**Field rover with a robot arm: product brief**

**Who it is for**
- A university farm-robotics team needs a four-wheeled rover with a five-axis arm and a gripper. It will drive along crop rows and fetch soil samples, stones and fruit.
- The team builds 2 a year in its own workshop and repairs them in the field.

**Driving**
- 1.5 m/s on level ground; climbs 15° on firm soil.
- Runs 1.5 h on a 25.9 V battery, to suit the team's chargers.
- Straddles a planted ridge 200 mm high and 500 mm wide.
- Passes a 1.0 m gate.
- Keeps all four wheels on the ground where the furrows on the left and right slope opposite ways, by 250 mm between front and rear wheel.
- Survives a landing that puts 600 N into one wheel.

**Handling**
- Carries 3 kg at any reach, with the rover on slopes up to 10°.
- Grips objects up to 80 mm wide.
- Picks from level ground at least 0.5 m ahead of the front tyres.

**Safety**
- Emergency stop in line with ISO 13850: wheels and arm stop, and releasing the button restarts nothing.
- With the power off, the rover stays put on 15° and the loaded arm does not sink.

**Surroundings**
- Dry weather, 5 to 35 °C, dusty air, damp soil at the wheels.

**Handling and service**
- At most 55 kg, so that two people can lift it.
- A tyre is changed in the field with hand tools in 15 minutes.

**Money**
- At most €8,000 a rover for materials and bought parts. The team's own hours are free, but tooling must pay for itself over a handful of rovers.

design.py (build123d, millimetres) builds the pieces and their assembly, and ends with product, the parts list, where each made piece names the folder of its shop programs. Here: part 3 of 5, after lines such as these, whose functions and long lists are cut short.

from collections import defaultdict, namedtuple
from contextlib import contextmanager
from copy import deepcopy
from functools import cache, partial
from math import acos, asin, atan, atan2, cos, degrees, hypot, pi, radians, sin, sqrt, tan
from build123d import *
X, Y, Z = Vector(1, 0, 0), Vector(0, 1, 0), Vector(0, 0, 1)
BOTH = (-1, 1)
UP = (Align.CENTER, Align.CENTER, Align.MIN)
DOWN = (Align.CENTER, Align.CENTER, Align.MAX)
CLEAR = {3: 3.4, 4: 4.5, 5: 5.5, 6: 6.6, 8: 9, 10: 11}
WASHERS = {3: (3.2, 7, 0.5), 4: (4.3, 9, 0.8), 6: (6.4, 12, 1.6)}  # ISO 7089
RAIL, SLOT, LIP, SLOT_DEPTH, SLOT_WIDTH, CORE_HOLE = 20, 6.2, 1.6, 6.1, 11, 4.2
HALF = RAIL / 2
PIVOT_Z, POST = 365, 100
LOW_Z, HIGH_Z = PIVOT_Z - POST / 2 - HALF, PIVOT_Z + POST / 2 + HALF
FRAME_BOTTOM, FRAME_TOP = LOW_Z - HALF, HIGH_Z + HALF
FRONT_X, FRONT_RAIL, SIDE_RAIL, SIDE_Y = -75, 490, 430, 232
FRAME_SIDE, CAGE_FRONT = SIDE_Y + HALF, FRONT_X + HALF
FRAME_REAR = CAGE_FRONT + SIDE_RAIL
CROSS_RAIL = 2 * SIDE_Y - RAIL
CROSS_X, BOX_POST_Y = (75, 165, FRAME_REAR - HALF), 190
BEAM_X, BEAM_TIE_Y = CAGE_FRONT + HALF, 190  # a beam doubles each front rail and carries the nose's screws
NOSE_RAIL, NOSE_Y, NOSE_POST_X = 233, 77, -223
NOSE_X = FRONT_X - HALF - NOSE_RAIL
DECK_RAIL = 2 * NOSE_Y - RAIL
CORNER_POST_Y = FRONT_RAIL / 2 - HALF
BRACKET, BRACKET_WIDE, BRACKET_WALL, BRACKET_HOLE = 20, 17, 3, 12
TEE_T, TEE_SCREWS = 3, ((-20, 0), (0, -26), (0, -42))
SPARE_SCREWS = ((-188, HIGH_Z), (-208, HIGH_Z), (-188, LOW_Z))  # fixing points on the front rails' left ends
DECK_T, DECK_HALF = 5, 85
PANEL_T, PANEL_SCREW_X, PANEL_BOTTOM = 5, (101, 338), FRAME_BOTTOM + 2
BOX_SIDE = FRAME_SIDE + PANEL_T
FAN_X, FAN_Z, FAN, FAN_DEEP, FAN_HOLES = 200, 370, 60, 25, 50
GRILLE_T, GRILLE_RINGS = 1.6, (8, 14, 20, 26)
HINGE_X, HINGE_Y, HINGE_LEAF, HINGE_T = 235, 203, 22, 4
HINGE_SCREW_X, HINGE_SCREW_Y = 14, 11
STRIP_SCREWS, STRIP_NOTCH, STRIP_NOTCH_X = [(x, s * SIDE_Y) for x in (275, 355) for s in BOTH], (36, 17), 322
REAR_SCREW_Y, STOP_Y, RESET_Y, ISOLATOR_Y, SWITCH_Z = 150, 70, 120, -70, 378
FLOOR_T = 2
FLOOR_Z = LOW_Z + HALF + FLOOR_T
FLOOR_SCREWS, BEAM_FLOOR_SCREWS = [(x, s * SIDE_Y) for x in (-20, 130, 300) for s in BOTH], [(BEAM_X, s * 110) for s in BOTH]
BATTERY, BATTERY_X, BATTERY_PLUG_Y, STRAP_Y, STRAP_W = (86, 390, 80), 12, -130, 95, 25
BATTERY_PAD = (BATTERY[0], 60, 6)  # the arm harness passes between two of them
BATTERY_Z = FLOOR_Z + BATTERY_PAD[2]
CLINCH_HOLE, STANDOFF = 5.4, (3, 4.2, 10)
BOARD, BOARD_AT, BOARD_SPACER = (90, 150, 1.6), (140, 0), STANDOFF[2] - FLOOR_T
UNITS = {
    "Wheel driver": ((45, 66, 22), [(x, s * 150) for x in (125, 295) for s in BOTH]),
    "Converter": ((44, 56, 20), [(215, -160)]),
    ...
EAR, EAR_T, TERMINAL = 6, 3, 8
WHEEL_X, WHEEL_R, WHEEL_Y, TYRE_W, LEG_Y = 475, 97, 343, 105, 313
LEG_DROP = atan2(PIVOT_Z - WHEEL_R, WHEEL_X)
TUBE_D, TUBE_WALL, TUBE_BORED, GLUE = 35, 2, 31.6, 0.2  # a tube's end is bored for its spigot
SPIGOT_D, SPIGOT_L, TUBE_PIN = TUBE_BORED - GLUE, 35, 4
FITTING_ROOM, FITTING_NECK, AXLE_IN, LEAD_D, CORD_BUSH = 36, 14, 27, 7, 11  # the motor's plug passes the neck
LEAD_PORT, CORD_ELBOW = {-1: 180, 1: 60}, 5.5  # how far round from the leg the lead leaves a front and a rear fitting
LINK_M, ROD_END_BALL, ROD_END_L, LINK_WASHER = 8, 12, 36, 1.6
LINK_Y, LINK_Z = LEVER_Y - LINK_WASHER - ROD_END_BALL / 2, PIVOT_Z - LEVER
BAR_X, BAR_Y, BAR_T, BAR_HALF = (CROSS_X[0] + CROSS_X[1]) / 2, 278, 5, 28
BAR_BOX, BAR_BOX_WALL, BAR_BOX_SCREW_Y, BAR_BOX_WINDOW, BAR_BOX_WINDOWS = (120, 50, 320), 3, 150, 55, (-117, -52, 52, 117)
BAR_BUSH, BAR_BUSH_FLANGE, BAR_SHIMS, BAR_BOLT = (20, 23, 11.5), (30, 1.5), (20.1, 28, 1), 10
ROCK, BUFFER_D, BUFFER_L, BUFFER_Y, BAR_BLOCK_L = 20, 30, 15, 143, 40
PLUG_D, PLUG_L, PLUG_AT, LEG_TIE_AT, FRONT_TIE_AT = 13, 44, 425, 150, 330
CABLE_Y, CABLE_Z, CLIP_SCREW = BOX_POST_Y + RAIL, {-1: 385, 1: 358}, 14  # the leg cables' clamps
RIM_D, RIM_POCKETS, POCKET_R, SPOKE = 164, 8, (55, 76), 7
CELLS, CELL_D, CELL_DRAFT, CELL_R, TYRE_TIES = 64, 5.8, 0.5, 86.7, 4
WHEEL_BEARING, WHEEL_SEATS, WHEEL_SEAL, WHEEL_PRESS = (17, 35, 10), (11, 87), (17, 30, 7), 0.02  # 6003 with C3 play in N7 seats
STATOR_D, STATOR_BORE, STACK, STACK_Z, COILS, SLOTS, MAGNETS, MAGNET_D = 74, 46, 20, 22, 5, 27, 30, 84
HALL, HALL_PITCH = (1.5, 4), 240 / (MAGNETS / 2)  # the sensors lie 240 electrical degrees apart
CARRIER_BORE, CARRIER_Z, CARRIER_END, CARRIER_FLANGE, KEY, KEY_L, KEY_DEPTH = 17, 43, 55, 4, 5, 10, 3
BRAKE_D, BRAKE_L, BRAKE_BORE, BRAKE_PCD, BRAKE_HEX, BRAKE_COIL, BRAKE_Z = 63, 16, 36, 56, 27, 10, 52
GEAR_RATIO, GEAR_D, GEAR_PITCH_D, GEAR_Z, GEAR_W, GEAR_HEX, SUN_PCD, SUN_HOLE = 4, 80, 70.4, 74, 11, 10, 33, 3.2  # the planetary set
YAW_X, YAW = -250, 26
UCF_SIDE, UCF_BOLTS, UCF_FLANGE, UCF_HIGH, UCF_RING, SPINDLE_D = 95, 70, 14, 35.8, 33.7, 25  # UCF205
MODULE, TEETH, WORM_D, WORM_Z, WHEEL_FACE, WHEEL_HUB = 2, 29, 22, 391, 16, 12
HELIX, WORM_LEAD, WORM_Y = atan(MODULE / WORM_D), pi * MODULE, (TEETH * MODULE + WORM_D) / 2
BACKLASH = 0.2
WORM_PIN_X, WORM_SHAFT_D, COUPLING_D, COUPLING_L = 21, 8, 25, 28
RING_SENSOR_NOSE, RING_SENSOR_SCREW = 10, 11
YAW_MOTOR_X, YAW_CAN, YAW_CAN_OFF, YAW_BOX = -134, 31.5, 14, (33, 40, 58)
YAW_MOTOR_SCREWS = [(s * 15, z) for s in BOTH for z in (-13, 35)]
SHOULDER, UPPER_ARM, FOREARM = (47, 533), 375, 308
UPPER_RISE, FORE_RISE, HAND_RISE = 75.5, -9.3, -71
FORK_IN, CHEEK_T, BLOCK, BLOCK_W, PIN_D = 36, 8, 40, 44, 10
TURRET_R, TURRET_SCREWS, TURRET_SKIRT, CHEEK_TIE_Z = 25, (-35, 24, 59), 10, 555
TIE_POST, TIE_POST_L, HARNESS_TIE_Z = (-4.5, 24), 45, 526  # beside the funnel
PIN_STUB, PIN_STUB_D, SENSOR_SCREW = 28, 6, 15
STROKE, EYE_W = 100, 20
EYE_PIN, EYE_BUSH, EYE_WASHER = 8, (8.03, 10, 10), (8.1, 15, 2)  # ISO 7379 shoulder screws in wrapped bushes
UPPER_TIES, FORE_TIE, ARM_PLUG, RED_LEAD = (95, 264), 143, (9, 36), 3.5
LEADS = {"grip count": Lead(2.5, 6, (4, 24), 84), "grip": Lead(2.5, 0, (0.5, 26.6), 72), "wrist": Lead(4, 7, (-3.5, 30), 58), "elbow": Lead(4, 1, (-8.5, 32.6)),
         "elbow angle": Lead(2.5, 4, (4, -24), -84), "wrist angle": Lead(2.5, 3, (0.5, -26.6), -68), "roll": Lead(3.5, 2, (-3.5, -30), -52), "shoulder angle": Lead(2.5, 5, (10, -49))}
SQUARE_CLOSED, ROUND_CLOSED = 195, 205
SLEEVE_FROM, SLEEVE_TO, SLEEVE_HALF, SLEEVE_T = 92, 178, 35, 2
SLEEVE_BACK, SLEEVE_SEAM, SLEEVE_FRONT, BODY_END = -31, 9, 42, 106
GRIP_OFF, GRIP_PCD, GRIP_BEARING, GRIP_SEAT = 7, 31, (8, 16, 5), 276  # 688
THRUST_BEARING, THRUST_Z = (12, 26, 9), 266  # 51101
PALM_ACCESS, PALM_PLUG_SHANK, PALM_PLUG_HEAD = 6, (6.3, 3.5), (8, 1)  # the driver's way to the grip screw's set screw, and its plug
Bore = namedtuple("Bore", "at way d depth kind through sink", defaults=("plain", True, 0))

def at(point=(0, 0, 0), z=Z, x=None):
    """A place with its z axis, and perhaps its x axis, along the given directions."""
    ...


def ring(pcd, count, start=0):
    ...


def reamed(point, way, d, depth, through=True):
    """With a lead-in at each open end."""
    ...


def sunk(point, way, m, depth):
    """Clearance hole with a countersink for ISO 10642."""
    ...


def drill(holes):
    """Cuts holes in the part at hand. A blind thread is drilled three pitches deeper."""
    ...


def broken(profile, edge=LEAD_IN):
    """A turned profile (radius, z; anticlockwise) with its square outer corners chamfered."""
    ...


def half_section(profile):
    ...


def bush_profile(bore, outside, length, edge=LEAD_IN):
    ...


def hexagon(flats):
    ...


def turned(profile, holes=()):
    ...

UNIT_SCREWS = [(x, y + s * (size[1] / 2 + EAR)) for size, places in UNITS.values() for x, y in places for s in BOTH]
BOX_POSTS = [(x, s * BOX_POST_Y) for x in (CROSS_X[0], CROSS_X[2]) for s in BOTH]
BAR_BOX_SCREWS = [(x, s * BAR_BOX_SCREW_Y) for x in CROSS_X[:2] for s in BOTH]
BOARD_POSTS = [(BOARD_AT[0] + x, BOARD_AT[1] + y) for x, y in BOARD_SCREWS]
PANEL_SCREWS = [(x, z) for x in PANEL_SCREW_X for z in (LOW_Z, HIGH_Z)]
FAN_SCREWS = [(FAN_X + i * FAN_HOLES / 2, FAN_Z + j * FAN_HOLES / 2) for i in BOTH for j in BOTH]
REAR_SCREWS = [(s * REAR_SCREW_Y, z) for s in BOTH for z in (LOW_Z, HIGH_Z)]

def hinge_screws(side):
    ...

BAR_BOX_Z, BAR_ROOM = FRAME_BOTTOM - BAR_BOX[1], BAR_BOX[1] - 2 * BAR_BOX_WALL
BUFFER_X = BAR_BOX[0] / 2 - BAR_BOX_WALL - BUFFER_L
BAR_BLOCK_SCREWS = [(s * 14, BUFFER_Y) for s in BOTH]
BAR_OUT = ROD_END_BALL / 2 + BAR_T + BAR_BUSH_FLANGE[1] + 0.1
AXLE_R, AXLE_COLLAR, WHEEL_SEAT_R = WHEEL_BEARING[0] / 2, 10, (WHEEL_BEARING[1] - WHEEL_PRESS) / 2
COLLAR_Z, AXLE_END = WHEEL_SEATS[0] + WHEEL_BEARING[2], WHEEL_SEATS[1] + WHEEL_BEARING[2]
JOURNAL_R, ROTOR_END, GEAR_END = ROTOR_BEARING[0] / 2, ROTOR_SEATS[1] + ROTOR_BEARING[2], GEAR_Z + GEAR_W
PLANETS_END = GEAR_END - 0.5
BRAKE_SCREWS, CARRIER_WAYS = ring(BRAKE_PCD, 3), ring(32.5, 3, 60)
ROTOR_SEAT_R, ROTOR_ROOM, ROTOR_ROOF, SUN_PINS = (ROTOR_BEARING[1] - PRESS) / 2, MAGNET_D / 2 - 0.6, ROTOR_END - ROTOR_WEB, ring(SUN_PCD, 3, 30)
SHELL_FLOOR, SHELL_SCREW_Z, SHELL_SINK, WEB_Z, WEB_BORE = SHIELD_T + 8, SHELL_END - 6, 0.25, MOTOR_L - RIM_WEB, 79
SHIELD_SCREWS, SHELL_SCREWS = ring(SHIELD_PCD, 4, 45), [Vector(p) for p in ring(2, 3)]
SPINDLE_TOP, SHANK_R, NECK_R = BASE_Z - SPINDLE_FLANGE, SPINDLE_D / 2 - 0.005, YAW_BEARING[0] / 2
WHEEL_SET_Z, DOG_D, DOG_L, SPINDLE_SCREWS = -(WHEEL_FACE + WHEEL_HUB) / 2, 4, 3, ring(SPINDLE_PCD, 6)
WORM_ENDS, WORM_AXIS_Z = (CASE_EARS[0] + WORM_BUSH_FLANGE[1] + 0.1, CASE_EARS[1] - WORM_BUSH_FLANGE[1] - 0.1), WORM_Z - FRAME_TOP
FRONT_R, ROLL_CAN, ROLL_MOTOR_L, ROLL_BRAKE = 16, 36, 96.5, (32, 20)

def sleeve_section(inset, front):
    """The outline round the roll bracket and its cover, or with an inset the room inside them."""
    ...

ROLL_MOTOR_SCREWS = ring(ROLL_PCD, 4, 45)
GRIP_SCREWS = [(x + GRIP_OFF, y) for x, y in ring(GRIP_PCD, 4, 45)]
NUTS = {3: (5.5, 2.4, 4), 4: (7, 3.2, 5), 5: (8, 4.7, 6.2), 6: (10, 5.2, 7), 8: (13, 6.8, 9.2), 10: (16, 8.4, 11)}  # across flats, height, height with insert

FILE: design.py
def make_clinch_nut():
    return turned([(2, -0.9), (CLINCH_HOLE / 2, -0.9), (CLINCH_HOLE / 2, 0), (3.95, 0), (3.95, 2), (2, 2)])


def make_nut(m, locking=True):
    flats, high, insert = NUTS[m]
    with BuildPart() as part:
        with BuildSketch():
            RegularPolygon(flats / 2, 6, major_radius=False)
        extrude(amount=high)
        if locking:
            Cylinder(0.46 * flats, insert, align=UP)
        Cylinder(m / 2, insert, align=UP, mode=Mode.SUBTRACT)
    return part.part


def make_ring(bore, outside, length):
    return turned(bush_profile(bore, outside, length, 0))


def make_rod(d, length):
    return turned(broken([(0, 0), (d / 2, 0), (d / 2, length), (0, length)], d / 10))


def make_hanging(bore, outside, length):
    """A threaded rod or heat-set insert, from z = 0 downward."""
    return turned([(bore / 2, -length), (outside / 2, -length), (outside / 2, 0), (bore / 2, 0)])


def make_bearing_ring(size, outer):
    bore, outside, width = size
    parting = bore + 0.32 * (outside - bore)
    return turned(bush_profile(parting + 0.4, outside, width, 0.3) if outer else bush_profile(bore, parting, width, 0.3))

def make_flanged_bush(size, flange):
    """Its flange bears on z = 0."""
    (r, outside, length), (rim, thick) = (size[0] / 2, size[1] / 2, size[2]), (flange[0] / 2, flange[1])
    return turned([(r, thick - length), (outside - 0.45, thick - length), (outside, thick + 0.8 - length), (outside, 0), (rim, 0), (rim, thick), (r + 0.3, thick), (r, thick - 0.3)])


THRUST_BALL, THRUST_BALLS, THRUST_RACE = 4.762, 11, (THRUST_BEARING[0] + THRUST_BEARING[1]) / 4


def thrust_washer(bore, outside):
    high = THRUST_BEARING[2]
    with BuildPart() as part:
        Cylinder(outside / 2, (high - 0.55 * THRUST_BALL) / 2, align=UP)
        Cylinder(bore / 2, high, mode=Mode.SUBTRACT)
        fillet(part.edges().filter_by(GeomType.CIRCLE).group_by(Axis.Z)[0], 0.3)
        with Locations((0, 0, high / 2 + 0.02 * THRUST_BALL - 0.02)):
            Torus(THRUST_RACE, 0.52 * THRUST_BALL, mode=Mode.SUBTRACT)
    return part.part


def make_thrust_housing_washer():
    return thrust_washer(THRUST_BEARING[0] + 1, THRUST_BEARING[1])


def make_thrust_shaft_washer():
    return Location((0, 0, THRUST_BEARING[2]), (180, 0, 0)) * thrust_washer(THRUST_BEARING[0], THRUST_BEARING[1] - 0.2)


def make_thrust_balls():
    with BuildPart() as part:
        Cylinder(THRUST_RACE + 0.58 * THRUST_BALL, 0.35 * THRUST_BALL)
        Cylinder(THRUST_RACE - 0.58 * THRUST_BALL, THRUST_BEARING[2], mode=Mode.SUBTRACT)
        with PolarLocations(THRUST_RACE, THRUST_BALLS):
            Sphere(THRUST_BALL / 2)
    return Pos(0, 0, THRUST_BEARING[2] / 2) * part.part


def make_ring_magnet(size):
    return make_ring(size[0] + 0.05, *size[1:])


WHEEL_PITCH_R, WHEEL_HUB_R = TEETH * MODULE / 2, 18
WORM_TIP, WORM_ROOT, WORM_NECK, WORM_THREAD = WORM_D / 2 + MODULE, WORM_D / 2 - 1.2 * MODULE, 8, 12


def gear_section():
    """Involute teeth of 20 degrees, a tooth on +x."""
    pressure = radians(20)
    base, root, tip = WHEEL_PITCH_R * cos(pressure), WHEEL_PITCH_R - 1.2 * MODULE, WHEEL_PITCH_R + 1.4 * MODULE
    involute = lambda a: tan(a) - a
    half = lambda r: pi / 2 / TEETH - BACKLASH / 2 / WHEEL_PITCH_R + involute(pressure) - involute(acos(min(base / r, 1)))
    point = lambda r, a: (r * cos(a), r * sin(a))
    with BuildSketch() as section:
        with BuildLine():
            for k in range(TEETH):
                a, middle = 2 * pi * k / TEETH, WHEEL_PITCH_R
                ThreePointArc(*[point(r, a - half(r)) for r in (root, middle, tip)])
                Line(point(tip, a - half(tip)), point(tip, a + half(tip)))
                ThreePointArc(*[point(r, a + half(r)) for r in (tip, middle, root)])
                Line(point(root, a + half(root)), point(root, a + 2 * pi / TEETH - half(root)))
        make_face()
    return section.sketch.face()


def make_worm_wheel():
    twist = degrees(WHEEL_FACE * tan(HELIX) / WHEEL_PITCH_R)
    start = Pos(0, 0, -WHEEL_FACE / 2) * Rot(0, 0, -twist / 2) * gear_section()
    with BuildPart() as part:
        add(Solid.extrude_linear_with_rotation(start, (0, 0, -WHEEL_FACE / 2), (0, 0, WHEEL_FACE), twist))
        Torus(WORM_Y, WORM_D / 2 - MODULE, mode=Mode.SUBTRACT)
        with Locations((0, 0, -WHEEL_FACE / 2)):
            Cylinder(WHEEL_HUB_R, WHEEL_HUB, align=DOWN)
        drill([reamed((0, 0, WHEEL_FACE / 2), -Z, 2 * NECK_R + 0.02, WHEEL_FACE + WHEEL_HUB)] + [Bore((s * WHEEL_HUB_R, 0, WHEEL_SET_Z), X * -s, 6, 9) for s in BOTH])
    return part.part


def make_worm():
    """One start, right hand; a groove lies on +x at z = 0."""
    gap = WORM_LEAD / 2 - 2 * 1.2 * MODULE * tan(radians(20))
    flare = (WORM_TIP + 0.2 - WORM_ROOT) * tan(radians(20)) + gap / 2
    groove = half_section([(WORM_ROOT, -gap / 2), (WORM_TIP + 0.2, -flare), (WORM_TIP + 0.2, flare), (WORM_ROOT, gap / 2)]).face()
    turn = Solid.sweep(groove, Edge.make_helix(WORM_LEAD, WORM_LEAD, WORM_D / 2), is_frenet=True)
    with BuildPart() as part:
        revolve(half_section(broken([(WORM_SHAFT_D / 2, WORM_ENDS[0]), (WORM_NECK, WORM_ENDS[0]), (WORM_NECK, -WORM_THREAD - 2), (WORM_TIP, -WORM_THREAD), (WORM_TIP, WORM_THREAD),
                                     (WORM_NECK, WORM_THREAD + 2), (WORM_NECK, WORM_ENDS[1]), (WORM_SHAFT_D / 2, WORM_ENDS[1])])), Axis.Z)
        for k in range(-3, 3):
            add(Pos(0, 0, k * WORM_LEAD) * turn, mode=Mode.SUBTRACT)
        drill([Bore((0, WORM_NECK, WORM_PIN_X), -Y, 3, 2 * WORM_NECK)])
    return part.part


COUPLING_SETS = (5.5, 18)


def make_coupling():
    r, bore = COUPLING_D / 2, WORM_SHAFT_D / 2 + 0.01
    return turned(broken([(bore, 0), (r, 0), (r, 11), (r - 0.5, 11), (r - 0.5, 15), (r, 15), (r, COUPLING_L), (bore, COUPLING_L)]), [Bore((r, 0, z), -X, 4, r - 3) for z in COUPLING_SETS])


def make_circlip(groove):
    with BuildPart() as part:
        with BuildSketch():
            Circle(0.65 * groove)
            Circle(groove / 2, mode=Mode.SUBTRACT)
            Rectangle(groove, 2, align=(Align.MIN, Align.CENTER), mode=Mode.SUBTRACT)
        extrude(amount=1)
    return part.part


def make_slot_nut():
    with BuildPart() as part:
        Cylinder(5, 3.1, align=DOWN)
        chamfer(part.edges().sort_by(Axis.Z)[0], 1)
        Box(5.8, 12, 8, mode=Mode.INTERSECT)
        Cylinder(2.9, 1.3, align=UP)
        Cylinder(2.5, 10, mode=Mode.SUBTRACT)
    return part.part


def make_corner_bracket():
    with BuildPart() as part:
        with BuildSketch():
            Polygon((0, 0), (BRACKET, 0), (BRACKET, BRACKET_WALL), (BRACKET_WALL, BRACKET), (0, BRACKET), align=None)
        extrude(amount=BRACKET_WIDE / 2, both=True)
        with Locations((BRACKET_WALL, BRACKET_WALL, 0)):
            Box(BRACKET, BRACKET, BRACKET_WIDE - 4, align=(Align.MIN, Align.MIN, Align.CENTER), mode=Mode.SUBTRACT)
        drill([Bore((BRACKET_HOLE, 0, 0), Y, CLEAR[5], BRACKET_WALL), Bore((0, BRACKET_HOLE, 0), X, CLEAR[5], BRACKET_WALL)])
    return part.part


def make_buffer():
    return turned(broken([(4, 0), (BUFFER_D / 2, 0), (BUFFER_D / 2, BUFFER_L), (0, BUFFER_L), (0, 8), (4, 8)]))


def make_hinge_leaf(side):
    """About the pin, which runs along y; the leaves lie flat against each other at 180 degrees."""
    wide = 2 * HINGE_SCREW_Y + 14
    with BuildPart() as part:
        with BuildSketch():
            with Locations((side * (HINGE_LEAF + HINGE_T + 0.3) / 2, 0)):
                RectangleRounded(HINGE_LEAF - HINGE_T - 0.3, wide, 2)
        extrude(amount=-HINGE_T)
        for y, length in ((0, 12),) if side < 0 else ((-12, 11.6), (12, 11.6)):
            with Locations((0, y, 0)):
                Cylinder(HINGE_T - 0.1, length, rotation=(90, 0, 0))
                Box(8, length, HINGE_T - 0.1, align=(Align.MIN if side > 0 else Align.MAX, Align.CENTER, Align.MAX))
        Cylinder(1.5 if side > 0 else 1.55, wide - 1, rotation=(90, 0, 0), mode=Mode.ADD if side > 0 else Mode.SUBTRACT)
        drill([sunk((side * HINGE_SCREW_X, s * HINGE_SCREW_Y, 0), -Z, 4, HINGE_T) for s in BOTH])
    return part.part


def make_unit(name):
    """A cased module with two ears, and two rows of terminals along its top."""
    (length, width, high), _ = UNITS[name]
    with BuildPart() as part:
        with BuildSketch():
            RectangleRounded(length - 12, width + 4 * EAR, 3)
            with GridLocations(0, width + 2 * EAR, 1, 2):
                Circle(CLEAR[4] / 2, mode=Mode.SUBTRACT)
        extrude(amount=EAR_T)
        with BuildSketch():
            RectangleRounded(length, width, 3)
        extrude(amount=high)
        with Locations((0, 0, high)):
            with GridLocations(5, 0, int(length / 5) - 4, 1):
                Box(2.5, width - 8, 8, mode=Mode.SUBTRACT)  # cooling ribs
            with GridLocations(length - 10, TERMINAL, 2, 2 * int(width / TERMINAL / 2 - 0.6) + 1):
                Cylinder(2, 2, mode=Mode.SUBTRACT)
    return part.part


def make_battery():
    with BuildPart() as part:
        Box(*BATTERY, align=UP)
        fillet(part.edges().filter_by(Axis.Y), 3)
    return part.part


def make_battery_plug():
    with BuildPart() as part:
        Box(10, 21, 30, align=UP)
        chamfer(part.edges().filter_by(Axis.Z).group_by(Axis.Y)[0], 3)
    return part.part


def loop(section, thick, wide, head=None, tail=0):
    """A strap or cable tie round a section; a tie's head sits on a point of the side that faces -y, and its tail points to -x."""
    with BuildPart() as part:
        with BuildSketch():
            add(section)
            offset(amount=thick)
            add(section, mode=Mode.SUBTRACT)
        extrude(amount=wide / 2, both=True)
        if head:
            with Locations((head[0], head[1] - thick / 2, 0)):
                Box(wide + 2, wide, wide + 2, align=(Align.CENTER, Align.MAX, Align.CENTER))
                if tail:
                    Box(tail, thick, wide, align=(Align.MAX, Align.MAX, Align.CENTER))
    return part.part


STRAP_H = BATTERY[2] + BATTERY_PAD[2] + FLOOR_T


def make_battery_strap():
    return loop(RectangleRounded(BATTERY[0], STRAP_H, 0.4), 1.5, STRAP_W)


TIE_R = (POCKET_R[1] - 0.1, CELL_R - 1)


def make_tyre_tie():
    return loop(RectangleRounded(TIE_R[1] - TIE_R[0], TYRE_W, 0.1), 1.2, 3.6, (0, -TYRE_W / 2))


def make_cover_tie():
    return loop(sleeve_section(0, SLEEVE_FRONT), 1, 2.5, (SLEEVE_BACK + 7, -SLEEVE_HALF), 24)


def make_fan():
    with BuildPart() as part:
        with BuildSketch():
            RectangleRounded(FAN, FAN, 4)
            Circle(FAN / 2 - 1.5, mode=Mode.SUBTRACT)
            with GridLocations(FAN_HOLES, FAN_HOLES, 2, 2):
                Circle(CLEAR[4] / 2, mode=Mode.SUBTRACT)
            Circle(13)
            with PolarLocations(20, 7):
                Rectangle(20, 2.5, rotation=20)
        extrude(amount=FAN_DEEP)
    return part.part


def make_finger_grille():
    with BuildPart() as part:
        with BuildSketch():
            for r in GRILLE_RINGS[::-1]:
                Circle(r)
                Circle(r - GRILLE_T, mode=Mode.SUBTRACT)
            for angle in (45, -45):
                Rectangle(FAN_HOLES * sqrt(2), GRILLE_T, rotation=angle)
            with GridLocations(FAN_HOLES, FAN_HOLES, 2, 2):
                Circle(4.5)
                Circle(CLEAR[4] / 2, mode=Mode.SUBTRACT)
        extrude(amount=GRILLE_T)
    return part.part


# Switches and socket of the rear panel: z = 0 is its outer face.

def make_stop_button():
    return turned(broken([(0, -13), (11, -13), (11, 0), (14.7, 0), (14.7, 11), (9, 11), (9, 20), (20, 20), (20, 31), (17, 36.5), (11, 39), (0, 39)]))


def make_stop_contacts():
    with BuildPart() as part:
        with Locations((0, 0, -13)):
            Box(29.5, 29.5, 6, align=DOWN)
            Box(20, 38, 34, align=DOWN)
    return part.part


def make_reset_button():
    return turned(broken([(0, -33), (7, -33), (7, -14), (8, -14), (8, 0), (9, 0), (9, 2), (6, 2), (6, 3), (0, 3)], 0.3))


def make_isolator():
    return turned(broken([(0, -45), (22, -45), (22, -PANEL_T), (11, -PANEL_T), (11, 12), (0, 12)]))


def make_isolator_key():
    with BuildPart() as part:
        with Locations((0, 0, 12)):
            Cylinder(8, 6, align=UP)
            with Locations((8, 0, 6)):
                Box(36, 6, 12, align=UP)
    return part.part


def make_charge_socket():
    return turned([(0, -20), (6.5, -20), (6.5, -12), (8, -12), (8, 0), (9.5, 0), (9.5, 2), (8, 2), (8, 7), (6.6, 7), (6.6, -2), (0, -2)])


def make_panel_nut(thread, flats):
    with BuildPart() as part:
        with BuildSketch():
            RegularPolygon(flats / 2, 6, major_radius=False)
            Circle(thread / 2, mode=Mode.SUBTRACT)
        extrude(amount=3)
    return part.part


def make_motor_plug():
    """Plug and socket, mated; they lie on a leg."""
    r, half = PLUG_D / 2, PLUG_L / 2
    return turned([(0, -half), (r - 1, -half), (r, 6 - half), (r, half - 10), (r - 3, half), (0, half)])


def make_arm_plug():
    """Plug and socket, mated; either half passes the spindle's bore."""
    r, half = ARM_PLUG[0] / 2, ARM_PLUG[1] / 2
    return turned([(0, -half), (r - 1.5, -half), (r, 6 - half), (r, -0.5), (r - 0.5, 0), (r, 0.5), (r, half - 6), (r - 1.5, half), (0, half)])


CORD_BUSH_L, CORD_MOUTH = 5, 8


def make_cord_elbow():
    """Its shank sits in the fitting's wall as the straight bush does; the lead leaves along x, close to the fitting."""
    with BuildPart() as part:
        with Locations((CORD_MOUTH, 0, 0)):
            Box(CORD_MOUTH + CORD_BUSH / 2 + 0.5, CORD_BUSH + 1, 2 * CORD_ELBOW, align=(Align.MAX, Align.CENTER, Align.MAX))
        fillet(part.faces().sort_by(Axis.Z)[0].edges().group_by(Axis.X)[0], 4)
        Cylinder(CORD_BUSH / 2, CORD_BUSH_L, align=UP)
        drill([Bore((0, 0, CORD_BUSH_L), -Z, LEAD_D, CORD_BUSH_L + CORD_ELBOW), Bore((CORD_MOUTH, 0, -CORD_ELBOW), -X, LEAD_D + 0.2, CORD_MOUTH + 2)])
    return part.part


def make_grommet():
    return turned(broken([(2.5, -2), (5.6, -2), (6.7, -0.4), (6.7, 0), (6, 0), (6, DECK_T), (8, DECK_T), (8, DECK_T + 1.5), (2.5, DECK_T + 1.5)]))


def make_palm_plug():
    """Its head bears on z = 0; it keeps the thrust bearing's grease in and soil out."""
    (d, length), (head, high) = PALM_PLUG_SHANK, PALM_PLUG_HEAD
    return turned(broken([(0, -length), (d / 2, -length), (d / 2, 0), (head / 2, 0), (head / 2, high), (0, high)], 0.8))


def make_cable_clamp():
    """It stands on z = 0; the cable runs along y."""
    with BuildPart() as part:
        with BuildSketch(Plane.XZ):
            with Locations((-7, 0)):
                Rectangle(CLIP_SCREW + 13, 3, align=Align.MIN)
            with Locations((0, HALF)):
                Circle(7)
                Rectangle(14, HALF, align=(Align.CENTER, Align.MAX))
                Circle(5.3, mode=Mode.SUBTRACT)
        extrude(amount=4.5, both=True)
        drill([Bore((CLIP_SCREW, 0, 0), Z, CLEAR[5], 3)])
    return part.part


def tie_round(rounds, head, bar=None):
    """A cable tie drawn tight round circles (x, y, diameter), and perhaps a flat bar."""
    with BuildSketch() as section:
        for x, y, d in rounds:
            with Locations((x, y)):
                Circle(d / 2)
        if bar:
            Rectangle(*bar)
        make_hull()
    return loop(section.sketch, 1.2, 3.6, head)


def make_plug_tie():
    with BuildSketch() as both:
        Circle(TUBE_D / 2)
        with Locations(((TUBE_D + PLUG_D) / 2, 0)):
            Circle(PLUG_D / 2)
        lean = asin((TUBE_D - PLUG_D) / (TUBE_D + PLUG_D))
        side = [(x + r * sin(lean), r * cos(lean)) for x, r in ((0, TUBE_D / 2), ((TUBE_D + PLUG_D) / 2, PLUG_D / 2))]
        Polygon(*[(x, -y) for x, y in side], *side[::-1], align=None)
    return loop(both.sketch, 1.2, 3.6, (0, -TUBE_D / 2))


def beside_tube(lead, r=None):
    """Where a lead runs along an arm's tube, as y and z: on the tube, or that far from its axis."""
    r = r or (TUBE_D + lead.d) / 2 + 0.1
    return r * sin(radians(lead.angle)), r * cos(radians(lead.angle))


def make_harness_tie():
    return tie_round([(0, 0, TUBE_D)] + [(*beside_tube(lead), lead.d) for lead in LEADS.values() if lead.angle], (0, -TUBE_D / 2))


def make_post_tie():
    return tie_round([(*TIE_POST, TUBE_PIN)] + [(*lead.strand, lead.d) for lead in LEADS.values() if lead.strand[1] > 0], (0, TIE_POST[1] - TUBE_PIN / 2))


def make_cheek_tie():
    return tie_round([(-TURRET_R - RED_LEAD / 2 - 0.1, 0, RED_LEAD)], (12 - TURRET_R, -CHEEK_T / 2), (2 * TURRET_R, CHEEK_T))


def make_rod_end_eye():
    with BuildPart() as part:
        Cylinder(11, 9, rotation=(90, 0, 0))
        revolve(half_section([(0, -ROD_END_L), (6.25, -ROD_END_L), (6.25, -18), (4.2, -9), (0, -9)]), Axis.Z)
        with BuildSketch(Plane.XY.offset(-ROD_END_L)):
            RegularPolygon(7, 6, major_radius=False)
        extrude(amount=5)
        Sphere(7.97, mode=Mode.SUBTRACT)
        drill([Bore((0, 0, -ROD_END_L), Z, LINK_M, 16)])
    return part.part


def make_rod_end_ball():
    with BuildPart() as part:
        Sphere(7.94)
        Box(20, ROD_END_BALL, 20, mode=Mode.INTERSECT)
        Cylinder(LINK_M / 2, 20, rotation=(90, 0, 0), mode=Mode.SUBTRACT)
    return part.part


def make_stator():
    r, yoke = STATOR_D / 2, STATOR_BORE / 2 + 3
    with BuildPart() as part:
        with BuildSketch():
            Circle(r)
            with PolarLocations(0, SLOTS, 180 / SLOTS):
                Polygon((yoke, -1.3), (r - 1.5, -2.6), (r - 1.2, -0.8), (r + 1, -0.8), (r + 1, 0.8), (r - 1.2, 0.8), (r - 1.5, 2.6), (yoke, 1.3), align=None, mode=Mode.SUBTRACT)
            Circle(STATOR_BORE / 2, mode=Mode.SUBTRACT)
        extrude(amount=STACK)
    return part.part


COIL_IN, COIL_OUT = STATOR_BORE / 2 + 2.5, STATOR_D / 2 - 1.6


def make_coil_heads():
    with BuildPart() as part:
        with BuildSketch():
            Circle(COIL_IN + 2.5)
            Circle(COIL_IN, mode=Mode.SUBTRACT)
            with PolarLocations(COIL_OUT, SLOTS):
                Rectangle(COIL_OUT - COIL_IN - 1, 5.2, align=(Align.MAX, Align.CENTER))
        extrude(amount=COILS)
    return part.part


def make_hall_board():
    """Its three sensors reach past the coil heads to the stack's edge, beside the magnets."""
    with BuildPart() as part:
        with BuildSketch():
            Circle(STATOR_D / 2)
            Circle(COIL_IN, mode=Mode.SUBTRACT)
            Polygon((0, 0), (45, -30), (45, 30), align=None, mode=Mode.INTERSECT)
        extrude(amount=1.2)
        with PolarLocations(COIL_OUT + 0.1, 3, -HALL_PITCH, 3 * HALL_PITCH):
            Box(*HALL, COILS, align=(Align.MIN, Align.CENTER, Align.MAX))
    return part.part


def make_magnet_ring():
    with BuildPart() as part:
        with BuildSketch():
            Circle(MAGNET_D / 2 - 0.03)
            Circle(STATOR_D / 2 + 0.5, mode=Mode.SUBTRACT)
            with PolarLocations(STATOR_D / 2 + 1, MAGNETS):
                Rectangle(3.2, 1, mode=Mode.SUBTRACT)
        extrude(amount=STACK)
    return part.part


SUN_R, RING_R, SUN_FLANGE, GEAR_GAP = GEAR_PITCH_D / GEAR_RATIO / 2, GEAR_PITCH_D / 2, SUN_PCD / 2 + 3.5, 0.1
TEETH_Z = GEAR_Z + 1


def make_sun_gear():
    """It floats on the rotor's three pins: the planets centre it, and their carrier keeps it on."""
    bore, recess = JOURNAL_R + 0.3, ROTOR_END + 1.5
    return turned([(11, ROTOR_END), (SUN_FLANGE, ROTOR_END), (SUN_FLANGE, TEETH_Z), (SUN_R - GEAR_GAP, TEETH_Z), (SUN_R - GEAR_GAP, PLANETS_END - 0.5), (bore, PLANETS_END - 0.5),
                   (bore, recess), (11, recess)], [Bore((*p, ROTOR_END), Z, SUN_HOLE, TEETH_Z - ROTOR_END) for p in SUN_PINS])


def make_planet_carrier():
    """Its hub sits on the axle's hexagon, and in the outer wheel bearing."""
    back = WHEEL_SEATS[1] - 0.5
    with BuildPart() as part:
        revolve(half_section(broken([(0, PLANETS_END), (30, PLANETS_END), (30, back), (AXLE_R + 2, back), (AXLE_R + 2, WHEEL_SEATS[1]), (AXLE_R, WHEEL_SEATS[1]),
                                     (AXLE_R, AXLE_END), (0, AXLE_END)])), Axis.Z)
        with BuildSketch(Plane.XY.offset(PLANETS_END)):
            with PolarLocations((RING_R + SUN_R) / 2, 3):
                Circle((RING_R - SUN_R) / 2 - GEAR_GAP)
        extrude(amount=TEETH_Z + 0.5 - PLANETS_END)
        extrude(Pos(0, 0, PLANETS_END) * hexagon(GEAR_HEX + 0.04), AXLE_END - PLANETS_END, mode=Mode.SUBTRACT)
    return part.part


def make_ring_gear():
    """Its cover plate keeps the grease from the brake."""
    r = GEAR_D / 2 - 0.02
    return turned(broken([(SUN_FLANGE + 0.5, GEAR_Z), (r, GEAR_Z), (r, GEAR_END), (RING_R + GEAR_GAP, GEAR_END), (RING_R + GEAR_GAP, TEETH_Z), (SUN_FLANGE + 0.5, TEETH_Z)], 0.3),
                  [Bore(way * r + Z * SHELL_SCREW_Z, -way, 4.1, 2.8) for way in SHELL_SCREWS])


BRAKE_DISC = (49, BRAKE_COIL + 1.7, 2.3)


def make_brake():
    """Coil, sprung armature and cover plate, with the disc's room between the last two."""
    r, (disc, low, thick) = BRAKE_BORE / 2, BRAKE_DISC
    with BuildPart() as part:
        revolve(half_section([(r, 0), (BRAKE_D / 2, 0), (BRAKE_D / 2, BRAKE_L), (r, BRAKE_L), (r, low + thick + 0.1), (disc / 2 + 0.5, low + thick + 0.1),
                              (disc / 2 + 0.5, low - 0.1), (r, low - 0.1)]), Axis.Z)
        with BuildSketch(Plane.XY.offset(BRAKE_COIL)):
            with PolarLocations(BRAKE_PCD / 2 + 3, 3):
                SlotCenterToCenter(6, 6.4)
        extrude(amount=BRAKE_L, mode=Mode.SUBTRACT)
        drill([Bore((*p, 0), Z, CLEAR[3], BRAKE_COIL) for p in BRAKE_SCREWS])
    return part.part


def make_brake_disc():
    disc, low, thick = BRAKE_DISC
    with BuildPart() as part:
        with BuildSketch(Plane.XY.offset(low)):
            Circle(disc / 2)
            add(hexagon(BRAKE_HEX + 0.2), mode=Mode.SUBTRACT)
        extrude(amount=thick)
    return part.part


def make_key():
    with BuildPart() as part:
        with BuildSketch():
            SlotOverall(KEY_L, KEY)
        extrude(amount=KEY)
    return part.part


def make_flange_housing():
    with BuildPart() as part:
        with BuildSketch():
            RectangleRounded(UCF_SIDE, UCF_SIDE, 11)
            with GridLocations(UCF_BOLTS, UCF_BOLTS, 2, 2):
                Circle(6, mode=Mode.SUBTRACT)
        extrude(amount=UCF_FLANGE)
        with Locations((0, 0, UCF_FLANGE)):
            Cone(34, 31, 27 - UCF_FLANGE, align=UP)
        with Locations(at((0, -28, 19.5), -Y)):
            Cylinder(3.5, 10, align=UP)  # grease nipple
            Cylinder(2.2, 14, align=UP)
        Cylinder(UCF_RING / 2 + 0.2, 60, mode=Mode.SUBTRACT)
    return part.part


GRUBS, GRUB_Z = [Vector(p) for p in ring(2, 3)[1:]], UCF_HIGH - 5


def make_flange_inner_ring():
    r = UCF_RING / 2
    return turned(broken([(SPINDLE_D / 2, 1.7), (r, 1.7), (r, UCF_HIGH), (SPINDLE_D / 2, UCF_HIGH)]), [Bore(way * (r + 1) + Z * GRUB_Z, -way, 6, 7) for way in GRUBS])


def make_motor_shaft(d, flat, start, length):
    with BuildPart() as part:
        revolve(half_section(broken([(0, -6), (d / 2, -6), (d / 2, length), (0, length)], 0.4)), Axis.Z)
        with Locations((flat - d / 2, 0, start)):
            Box(d, d, length, align=(Align.MIN, Align.CENTER, Align.MIN), mode=Mode.SUBTRACT)
    return part.part


def make_yaw_motor():
    """Its face is z = 0; the can stands up along y."""
    deep, wide, long = YAW_BOX
    with BuildPart() as part:
        with BuildSketch():
            with Locations((0, long / 2 - 18)):
                RectangleRounded(wide, long, 3)
        extrude(amount=-deep)
        Cylinder(6.5, 1, align=UP)
        with Locations(at((YAW_CAN_OFF, long - 20, -deep / 2), Y)):
            Cylinder(YAW_CAN / 2, 58, align=UP)
            Cylinder(13, 62, align=UP)  # encoder board
            Cylinder(6, 68, align=UP)  # its magnet
        drill([Bore((0, 0, 1), -Z, 8.2, 7.5)] + [Bore((*p, 0), -Z, 4, 6) for p in YAW_MOTOR_SCREWS])
    return part.part


def make_roll_motor():
    r = ROLL_CAN / 2
    return turned([(0, -ROLL_MOTOR_L), (r - 0.1, -ROLL_MOTOR_L), (r - 0.1, -39.5), (r, -39.5), (r, 0), (11, 0), (11, 2.5), (4.1, 2.5), (4.1, -6.5), (0, -6.5)],
                  [Bore((*p, 0), -Z, 3, 7) for p in ROLL_MOTOR_SCREWS])


def make_roll_brake():
    """Spring-applied, on the tail of the roll motor's rotor."""
    r, back = ROLL_BRAKE[0] / 2, -ROLL_MOTOR_L - ROLL_BRAKE[1]
    return turned(broken([(0, back), (r, back), (r, -ROLL_MOTOR_L), (0, -ROLL_MOTOR_L)]))


def make_grip_motor():
    with BuildPart() as part:
        with Locations((GRIP_OFF, 0, 0)):
            Cylinder(18.5, 26.5, align=DOWN)
            Cylinder(17.25, 55.5, align=DOWN)
            Cylinder(15, 57.3, align=DOWN)  # encoder board
            Cylinder(5, 61, align=DOWN)  # its magnet
        Cylinder(6, 6, align=UP)
        drill([Bore((0, 0, 6), -Z, 6.2, 12.5)] + [Bore((*p, 0), -Z, 3, 5) for p in GRIP_SCREWS])
    return part.part


# Rod actuators: the rear pin is the origin and lies along y, the rod points to +z, the motor lies at +x.
# Closed length, gearbox from and to, motor's offset and end, square tube or round
Actuator = namedtuple("Actuator", "closed foot head off motor square")
SQUARE, ROUND = Actuator(SQUARE_CLOSED, 16, 38, 41, 124, True), Actuator(ROUND_CLOSED, 24, 44, 37, 110, False)
ACTUATOR_TUBE, ACTUATOR_MOTOR, WIPER = 30, 38, 12


def actuator_section(kind, grow):
    with BuildSketch() as section:
        if kind.square:
            RectangleRounded(ACTUATOR_TUBE + grow, ACTUATOR_TUBE + grow, 3)
        else:
            SlotOverall(ACTUATOR_TUBE + 6 + grow, ACTUATOR_TUBE - 2 + grow)
        Circle(EYE_W / 2 + 0.1, mode=Mode.SUBTRACT)
    return section.sketch


def cord_inlet(kind):
    """The mouth of the grommet where the cord enters the gearbox, and the way that it faces."""
    return (Vector(kind.off + 11, 0, kind.foot - 3), -Z) if kind.square else (Vector(kind.off + ACTUATOR_MOTOR / 2 + 4, 0, kind.head - 7), X)


def make_actuator_case(kind):
    with BuildSketch() as gearbox:
        with Locations((kind.off, 0)):
            Circle(ACTUATOR_MOTOR / 2 + 1)
        RectangleRounded(ACTUATOR_TUBE + 5, ACTUATOR_TUBE + 4, 4 if kind.square else 14)
        Polygon((0, -17), (kind.off, -20), (kind.off, 20), (0, 17), align=None)
    with BuildPart() as part:
        extrude(Pos(0, 0, kind.foot) * gearbox.sketch, kind.head - kind.foot, dir=Z)
        with BuildSketch(Plane.XY.offset(kind.foot + 7)):
            add(gearbox.sketch)
            offset(amount=-0.6, mode=Mode.SUBTRACT)
        extrude(amount=0.8, mode=Mode.SUBTRACT)  # seam of the gearbox's cover
        with Locations((kind.off - 2, 0, kind.foot)), GridLocations(20, 27, 2, 2):
            Cylinder(2.5, 1.6, align=DOWN)  # its screws
        with Locations(at(*cord_inlet(kind))):
            Cone(5, 3.5, 4, align=DOWN)
        if not kind.square:
            with Locations((kind.off / 2 - 1, 0, kind.head)), GridLocations(0, ACTUATOR_TUBE, 1, 2):
                Box(5.5, 5.5, 6, align=UP)  # screw lugs between motor and tube
        Cylinder(9, EYE_W, rotation=(90, 0, 0))
        Box(18, EYE_W, kind.foot, align=UP)
        extrude(Pos(0, 0, kind.head) * actuator_section(kind, 0), kind.closed - 16 - WIPER - kind.head)
        drill([Bore((0, EYE_W, 0), -Y, EYE_BUSH[1], 2 * EYE_W)])
    return part.part


def make_actuator_motor(kind):
    with BuildPart() as part:
        with Locations((kind.off, 0, kind.head)):
            Cylinder(ACTUATOR_MOTOR / 2, kind.motor - kind.head - 5, align=UP)
    return part.part


def make_actuator_end(kind):
    """The motor's end shield."""
    with BuildPart() as part:
        with Locations((kind.off, 0, kind.motor)):
            Cylinder(ACTUATOR_MOTOR / 2, 5, align=DOWN)
            chamfer(part.edges().sort_by(Axis.Z)[-1], 1.2)
            Cylinder(5.5, 3)
            with GridLocations(27, 0, 2, 1):
                Cylinder(2.5, 3)
    return part.part


def make_actuator_wiper(kind):
    with BuildPart() as part:
        extrude(Pos(0, 0, kind.closed - 16) * actuator_section(kind, 1.5), -WIPER)
    return part.part


def make_actuator_rod(kind):
    """About its eye."""
    r, tail = EYE_W / 2, kind.head + 1 - kind.closed
    return turned(broken([(0, tail), (r, tail), (r, 9), (0, 9)], 1), [Bore((0, EYE_W, 0), -Y, EYE_BUSH[1], 2 * EYE_W)])


def make_angle_sensor():
    with BuildPart() as part:
        with BuildSketch():
            SlotCenterToCenter(2 * SENSOR_SCREW, 9)
        extrude(amount=3)
        Cylinder(11, 9, align=UP)
        drill([Bore((0, 0, 0), Z, 13, 2.5)] + [Bore((s * SENSOR_SCREW, 0, 0), Z, CLEAR[3], 3) for s in BOTH])
    return part.part


def make_ring_sensor():
    """Its flange stands on z = 0, and its nose reaches down to the rim of a ring magnet."""
    with BuildPart() as part:
        with BuildSketch():
            SlotCenterToCenter(2 * RING_SENSOR_SCREW, 8)
        extrude(amount=3)
        Cylinder(2.9, RING_SENSOR_NOSE, align=DOWN)
        drill([Bore((s * RING_SENSOR_SCREW, 0, 0), Z, CLEAR[3], 3) for s in BOTH])
    return part.part


# ---------------------------------------------------------------- putting it together
# Each copy is laid once: that gives its place, its body, its joins and its step in the order.

PLACES, BODIES, JOINS, JOINTS, LOOPS, STANDARD = defaultdict(list), {"chassis": []}, [], [], [], {}
BENCH, STEPS = [("chassis", Location())], [[]]
SCREW_NAMES = {"ISO7380": "Button screw", "ISO4762": "Cap screw", "ISO10642": "Countersunk screw", "ISO4026": "Set screw", "TAPPING": "Tapping screw"}

TURRET = Pos(YAW_X, 0, 0) * Rot(0, 0, 180 + YAW)
UPPER = TURRET * Pos(SHOULDER[0], 0, SHOULDER[1]) * Rot(0, -UPPER_RISE, 0)
FORE = UPPER * Pos(UPPER_ARM, 0, 0) * Rot(0, UPPER_RISE - FORE_RISE, 0)
HAND = FORE * Pos(FOREARM, 0, 0) * Rot(0, FORE_RISE - HAND_RISE, 0)
TOOL = HAND * at(z=X, x=Z)
SIDES, ENDS = {-1: "left", 1: "right"}, {-1: "front", 1: "rear"}

def spot(point, frame=None):
    """A point of a frame, or of the one at hand, in the product."""
    return ((frame or BENCH[-1][1]) * Pos(Vector(point))).position


def heading(way, frame=None):
    return (spot(way, frame) - spot((0, 0, 0), frame)).normalized()


@contextmanager
def on(body=None, frame=None):
    BENCH.append((body or BENCH[-1][0], frame or BENCH[-1][1]))
    yield
    BENCH.pop()


@contextmanager
def aside(name, way, travel, **more):
    """What is put meanwhile is built on the bench, and comes in as one."""
    STEPS.append([])
    yield
    steps = STEPS.pop()
    STEPS[-1].append({"group": name, "steps": steps})
    step(["@" + name], way, travel, **more)


def lay(piece, place, body=None, **joins):
    PLACES[piece].append(BENCH[-1][1] * place)
    name = f"{piece}-{len(PLACES[piece])}"
    BODIES.setdefault(body or BENCH[-1][0], []).append(name)
    for how, others in joins.items():
        JOINS.extend([name, other, how] for other in ([others] if isinstance(others, str) else others))
    return name


def step(names, way=None, travel=0, then=None, **more):
    if then is not None:
        more["path"] = [heading(way) * travel, heading(then) * then.length]
    elif way is not None and STEPS[-1]:
        more.update({"from": heading(way), "travel": travel})
    STEPS[-1].append({"put": names, **more})
    return names


def put(piece, place, way=None, travel=40, body=None, **joins):
    return step([lay(piece, place, body, **joins)], way, travel)[0]


def tie(piece, place, others):
    step([lay(piece, place, tie=others)], in_place="tied")


def screws(standard, m, length, points, way, then=None):
    """Heads that face the given way, bearing on the given points."""
    size = f"{m}x{length}" if standard == "TAPPING" else f"M{m}x{length}"
    piece = f"{SCREW_NAMES[standard]} {size}"
    finish = "blackened steel" if (standard, m) == ("ISO4762", 8) else "zinc steel" if size == "M4x30" else "stainless steel"
    STANDARD[piece] = {"bought": f"{standard} {size}", "finish": finish}
    return step([lay(piece, at(p, way)) for p in points], way, length + (2 if then is None else 12), then)


def lock_nuts(m, points, way, then=None):
    STANDARD[f"Lock nut M{m}"] = {"bought": f"ISO10511 M{m}", "finish": "stainless steel"}
    return step([lay(f"Lock nut M{m}", at(p, way)) for p in points], way, 2 * m + 2, then)


def bolts(standard, m, length, points, way, grip, washers=False):
    if washers:
        for ends, out in ((points, way), ([Vector(p) - way * grip for p in points], -way)):
            step([lay(f"Washer M{m}", at(p, out)) for p in ends], out, 10)
        points, grip = [Vector(p) + way * WASHERS[m][2] for p in points], grip + 2 * WASHERS[m][2]
    screws(standard, m, length, points, way)
    lock_nuts(m, [Vector(p) - way * grip for p in points], -way)


def slot_nuts(points, way, groove):
    """Hammer nuts, dropped into a rail's slot at points of its face and turned a quarter."""
    for p in points:
        turn = {"at": spot(p), "axis": heading(way), "angle": 90}
        step([lay("Slot nut", at(Vector(p) - way * LIP, way, groove))], way, 8, turn=turn)


def screw_on(piece, place, points, way, groove, thick):
    """A plate on the frame's slots."""
    slot_nuts(points, way, groove)
    name = put(piece, place, way, 60)
    screws("ISO7380", 5, 8 if thick < 4 else 10, [Vector(p) + way * thick for p in points], way)
    return name


def corner(point, u, v, out):
    """A corner bracket whose legs run along u and v; out is the side that is open."""
    point = Vector(point)
    for along, way in ((u, v), (v, u)):
        slot_nuts([point + along * BRACKET_HOLE], way, along)
    put("Corner bracket", at(point, u.cross(v), u), u + v, 10)
    for along, way in ((u, v), (v, u)):
        screws("ISO7380", 5, 8, [point + along * BRACKET_HOLE + way * BRACKET_WALL], way, out * 40)


def end_screws(points, way):
    screws("ISO7380", 5, 25, [Vector(p) + way * (HALF - SLOT_DEPTH) for p in points], way)


def spring_pin(length, point, way, holder, d=TUBE_PIN, room=8):
    put(f"Spring pin {d}x{length}", at(Vector(point) - way * length / 2, way), way, length + room, press=holder)


def bearing(name, place, way, travel, inner, outer):
    """inner, outer: the body that each ring turns with."""
    return step([lay(f"{name} inner ring", place, inner), lay(f"{name} outer ring", place, outer)], way, travel)


def joint(name, kind, fixed, moving, point, axis, **more):
    JOINTS.append({"name": name, "type": kind, "on": fixed, "moves": moving, "at": spot(point), "axis": heading(axis), **more})


def close_loop(first, second, point, axis, **more):
    LOOPS.append({"between": [first, second], "at": spot(point), "axis": heading(axis), **more})


def flat(y, x=0):
    """The place of a plate that stands in a link's plane and runs from y toward -y."""
    return at((x, y, 0), -Y, X)


def build_front(z, inward, nose_rail):
    """The beam, the front rail and the nose's rails of one level, drawn together by screws from behind."""
    put("Front beam", at((BEAM_X, -CROSS_RAIL / 2, z), Y, X))
    ties = [Vector(CAGE_FRONT, s * BEAM_TIE_Y, z) for s in BOTH]
    with aside(nose_rail.lower() + "s' front rail", -X, 30):
        put("Front rail", at((FRONT_X, -FRONT_RAIL / 2, z), Y, -inward))
        slot_nuts(ties, X, Y)
    seats = [p + X * (RAIL - SLOT_DEPTH) for p in ties]
    step([lay("Washer M5", at(p, X)) for p in seats], X, 10)
    screws("ISO7380", 5, 20, [p + X for p in seats], X)
    step([lay(nose_rail, at((NOSE_X, s * NOSE_Y, z), X, Y * s)) for s in BOTH], -X, 30)
    screws("ISO7380", 5, 45, [(BEAM_X + HALF - SLOT_DEPTH, s * NOSE_Y, z) for s in BOTH], X)


def build_level(z, inward, nose_rail, cross_x):
    """One flat level of the frame."""
    build_front(z, inward, nose_rail)
    put("Side rail", at((CAGE_FRONT, -SIDE_Y, z), X, -Y), -Y)
    step([lay("Cross rail", at((x, -CROSS_RAIL / 2, z), Y, -inward)) for x in cross_x], Y, 30)
    put("Side rail", at((CAGE_FRONT, SIDE_Y, z), X, Y), Y)
    for s in BOTH:
        end_screws([(x, s * SIDE_Y, z) for x in (BEAM_X, *cross_x)], Y * s)
        corner((BEAM_X + HALF, s * (SIDE_Y - HALF), z), X, Y * -s, -inward)
        corner((FRONT_X - HALF, s * (NOSE_Y + HALF), z), -X, Y * s, -inward)


def build_frame():
    build_level(LOW_Z, Z, "Lower nose rail", CROSS_X)
    slot_nuts([(*p, LOW_Z + HALF) for p in FLOOR_SCREWS], Z, X)
    slot_nuts([(*p, LOW_Z + HALF) for p in BEAM_FLOOR_SCREWS], Z, Y)
    with aside("floor", Z, 60), on(frame=Pos(0, 0, LOW_Z + HALF)):
        floor = put("Floor", Location())
        step([lay("Clinch nut", at((*p, 0), -Z), press=floor) for p in UNIT_SCREWS], -Z, 5)
        step([lay("Board standoff", Pos(*p, 0), press=floor) for p in BOARD_POSTS], -Z, 14)
        step([lay("Battery pad", Pos(BATTERY_X, s * STRAP_Y, FLOOR_T), glue=floor) for s in BOTH], Z, 10)
    screws("ISO7380", 5, 6, [(*p, FLOOR_Z) for p in FLOOR_SCREWS + BEAM_FLOOR_SCREWS], Z)
    build_cross_bar()
    screwed_posts = BOX_POSTS + [(FRONT_X, s * CORNER_POST_Y) for s in BOTH]
    step([lay("Post", Pos(*p, LOW_Z + HALF)) for p in screwed_posts], Z, 30)
    end_screws([(*p, LOW_Z) for p in screwed_posts], -Z)
    for s in BOTH:
        y = s * NOSE_Y
        step([lay("Post", Pos(x, y, LOW_Z + HALF)) for x in (FRONT_X, NOSE_POST_X)], Z, 30)
        corner((FRONT_X, y + s * HALF, LOW_Z + HALF), Y * s, Z, -X)
        for x, way in ((FRONT_X, -X), (NOSE_POST_X, -X), (NOSE_POST_X, X)):
            corner(Vector(x, y, LOW_Z + HALF) + way * HALF, way, Z, Y * s)
        for end, z in CABLE_Z.items():
            foot = Vector(CROSS_X[0], s * (BOX_POST_Y + HALF), z)
            screw_on("Cable clamp", at(foot, Y * s, Z * -end), [foot - Z * end * CLIP_SCREW], Y * s, Z, 3)
    build_electrics()
    with aside("upper level", Z, 60):
        build_level(HIGH_Z, -Z, "Upper nose rail", CROSS_X[::2])
        put("Deck rail", at((NOSE_X + HALF, -DECK_RAIL / 2, HIGH_Z), Y, Z), Z)
        for s in BOTH:
            end_screws([(NOSE_X + HALF, s * NOSE_Y, HIGH_Z)], Y * s)
    end_screws([(*p, HIGH_Z) for p in screwed_posts], Z)
    for s in BOTH:
        y = s * NOSE_Y
        corner((FRONT_X, s * (CORNER_POST_Y - HALF), HIGH_Z - HALF), Y * -s, -Z, -X)
        for x in (FRONT_X, NOSE_POST_X):
            corner((x - HALF, y, HIGH_Z - HALF), -X, -Z, Y * s)
        tee = [(NOSE_POST_X + a, y + s * HALF, HIGH_Z + b) for a, b in TEE_SCREWS]
        slot_nuts(tee[:1], Y * s, X)
        slot_nuts(tee[1:], Y * s, Z)
        put("Tee plate", at((NOSE_POST_X, y + s * HALF + (s > 0) * TEE_T, HIGH_Z), -Y, X), Y * s)
        screws("ISO7380", 5, 8, [Vector(p) + Y * s * TEE_T for p in tee], Y * s)
    spares = [Vector(FRONT_X, y, z + HALF) for y, z in SPARE_SCREWS]
    slot_nuts(spares, Z, Y)
    step([lay("Washer M5", Pos(p)) for p in spares], Z, 10)
    screws("ISO7380", 5, 6, [p + Z for p in spares], Z)


def build_cross_bar():
    with aside("differential", -Z, 50), on(frame=Pos(BAR_X, 0, 0)):
        put("Bar housing", at((0, 0, BAR_BOX_Z + BAR_BOX[1] / 2), Y, -X))
        for i in BOTH:
            for j in BOTH:
                put("Rocker stop", at((i * (BUFFER_X + BUFFER_L), j * BUFFER_Y, LINK_Z), X * -i), Y * j, 40)
            screws("ISO7380", 8, 10, [(i * BAR_BOX[0] / 2, j * BUFFER_Y, LINK_Z) for j in BOTH], X * i)
        with aside("cross bar", Y, BAR_BOX[2] / 2 + BAR_Y + 20), on("cross bar"):
            outside = ROD_END_BALL / 2 + BAR_T
            for s in BOTH:
                skin = put("Cross bar", Pos(0, 0, LINK_Z + s * outside - (s > 0) * BAR_T), Z, 20)
                put("Bar bush", at((0, 0, LINK_Z + s * outside), Z * s), Z * s, 15, press=skin)
                if s < 0:
                    step([lay("Bar block", at((0, 0, LINK_Z - ROD_END_BALL / 2), Z, X * k)) for k in BOTH], Z, 20)
            bolts("ISO7380", 5, 30, [(x, s * y, LINK_Z - outside) for x, y in BAR_BLOCK_SCREWS for s in BOTH], -Z, 2 * outside)
        for piece, z in (("Bar shims", 0), ("Bar spacer", BAR_SHIMS[2])):  # in through a window; the shims are chosen for 0.1 to 0.3 of end play
            step([lay(piece, Pos(0, 0, LINK_Z + BAR_OUT + z))], Y, BAR_BOX_WINDOWS[2], Z * 25)
        put("Bar pin", Pos(0, 0, BAR_BOX_Z), -Z, BAR_BOX[1])
        bolts("ISO4762", BAR_BOLT, 65, [(0, 0, BAR_BOX_Z)], -Z, BAR_BOX[1])
    for s in BOTH:
        step([lay("Lock nut M5", at((x, s * BAR_BOX_SCREW_Y, FRAME_BOTTOM - BAR_BOX_WALL), -Z)) for x in CROSS_X[:2]], Y * s, 20)
    screws("ISO7380", 5, 35, [(*p, FLOOR_Z) for p in BAR_BOX_SCREWS], Z)
    joint("cross bar", "hinge", "chassis", "cross bar", (BAR_X, 0, LINK_Z), Z)


def build_electrics():
    battery = put("Battery", Pos(BATTERY_X, 0, BATTERY_Z), Z, 60)
    put("Battery plug", at((BATTERY_X - BATTERY[0] / 2 - 5, BATTERY_PLUG_Y, BATTERY_Z + BATTERY[2] - 32)), Z, 40, glue=battery)
    for s in BOTH:
        tie("Battery strap", at((BATTERY_X, s * STRAP_Y, BATTERY_Z + BATTERY[2] - STRAP_H / 2), Y, X), battery)
    for name, (_, places) in UNITS.items():
        step([lay(name, Pos(*p, FLOOR_Z)) for p in places], Z, 50)
    screws("ISO7380", 4, 8, [(*p, FLOOR_Z + EAR_T) for p in UNIT_SCREWS], Z)
    put("Arm board", Pos(*BOARD_AT, FLOOR_Z + BOARD_SPACER), Z)
    screws("ISO7380", 3, 6, [(*p, FLOOR_Z + BOARD_SPACER + BOARD[2]) for p in BOARD_POSTS], Z)


def build_covers():
    for s in BOTH:
        points = [(x, s * FRAME_SIDE, z) for x, z in PANEL_SCREWS]
        slot_nuts(points, Y * s, X)
        with aside(SIDES[s] + " panel", Y * s, 50):
            put("Side panel", flat(s * FRAME_SIDE + (s > 0) * PANEL_T))
            put("Fan", at((FAN_X, s * FRAME_SIDE, FAN_Z), Y * -s, X), Y * -s)
            put("Finger grille", at((FAN_X, s * (FRAME_SIDE - FAN_DEEP), FAN_Z), Y * -s, X), Y * -s, 10)
            bolts("ISO7380", 4, 40, [(x, s * BOX_SIDE, z) for x, z in FAN_SCREWS], Y * s, PANEL_T + FAN_DEEP + GRILLE_T)
        screws("ISO7380", 5, 10, [Vector(p) + Y * s * PANEL_T for p in points], Y * s)
    points = [Vector(FRAME_REAR, y, z) for y, z in REAR_SCREWS]
    slot_nuts(points, X, Y)
    with aside("rear panel", X, 70):
        put("Rear panel", at((FRAME_REAR, 0, 0), X, Y))
        place = lambda y, z=0: at((FRAME_REAR + PANEL_T + z, y, SWITCH_Z), X, Z)
        for piece, y, z, way in (("Stop button", STOP_Y, 0, X), ("Panel nut M22", STOP_Y, -PANEL_T - 3, -X), ("Stop contacts", STOP_Y, 0, -X),
                                 ("Isolator", ISOLATOR_Y, 0, -X), ("Panel nut M22", ISOLATOR_Y, 0, X), ("Isolator key", ISOLATOR_Y, 0, X),
                                 ("Charging socket", 0, 0, X), ("Panel nut M16", 0, -PANEL_T - 3, -X), ("Reset button", RESET_Y, 0, X), ("Panel nut M16", RESET_Y, -PANEL_T - 3, -X)):
            put(piece, place(y, z), way, 35)
    screws("ISO7380", 5, 10, [p + X * PANEL_T for p in points], X)
    top, points = FRAME_TOP + PANEL_T + HINGE_T, [(*p, FRAME_TOP) for p in STRIP_SCREWS]
    slot_nuts(points, Z, X)
    with aside("lids", Z, 40):
        put("Lid strip", Pos(0, 0, FRAME_TOP))
        put("Lid", Pos(0, 0, FRAME_TOP), -X, body="lid")
        for s in BOTH:
            place = Pos(HINGE_X, s * HINGE_Y, top)
            step([lay("Hinge fixed leaf", place), lay("Hinge moving leaf", place, "lid")], Z, 20)
        for side, body in ((1, "chassis"), (-1, "lid")):
            with on(body):
                bolts("ISO10642", 4, 14, [(*p, top) for p in hinge_screws(side)], Z, PANEL_T + HINGE_T)
    screws("ISO7380", 5, 10, [Vector(p) + Z * PANEL_T for p in points], Z)
    joint("lid", "hinge", "chassis", "lid", (HINGE_X, 0, top), Y, range=[0, 180], holds_by="hand")


def leg_way(end):
    """From a rocker's pivot toward its front or rear axle."""
    return Vector(end * cos(LEG_DROP), 0, -sin(LEG_DROP))


def leg_frame(end, side):
    """z runs down the leg from the pivot, x toward the side where its cable lies: above a front leg, below a rear one."""
    way = leg_way(end)
    return at((0, side * LEG_Y, PIVOT_Z), way, Y.cross(way) * 3 - Y * side * (1 - end))


def wheel_frame(end, side):
    return at((end * WHEEL_X, side * WHEEL_Y, WHEEL_R), Y * side, -leg_way(end))


def port_frame(end, side):
    """A wheel's frame, turned so that -x is where its lead leaves the fitting."""
    return wheel_frame(end, side) * Rot(0, 0, 180 - side * LEAD_PORT[end])
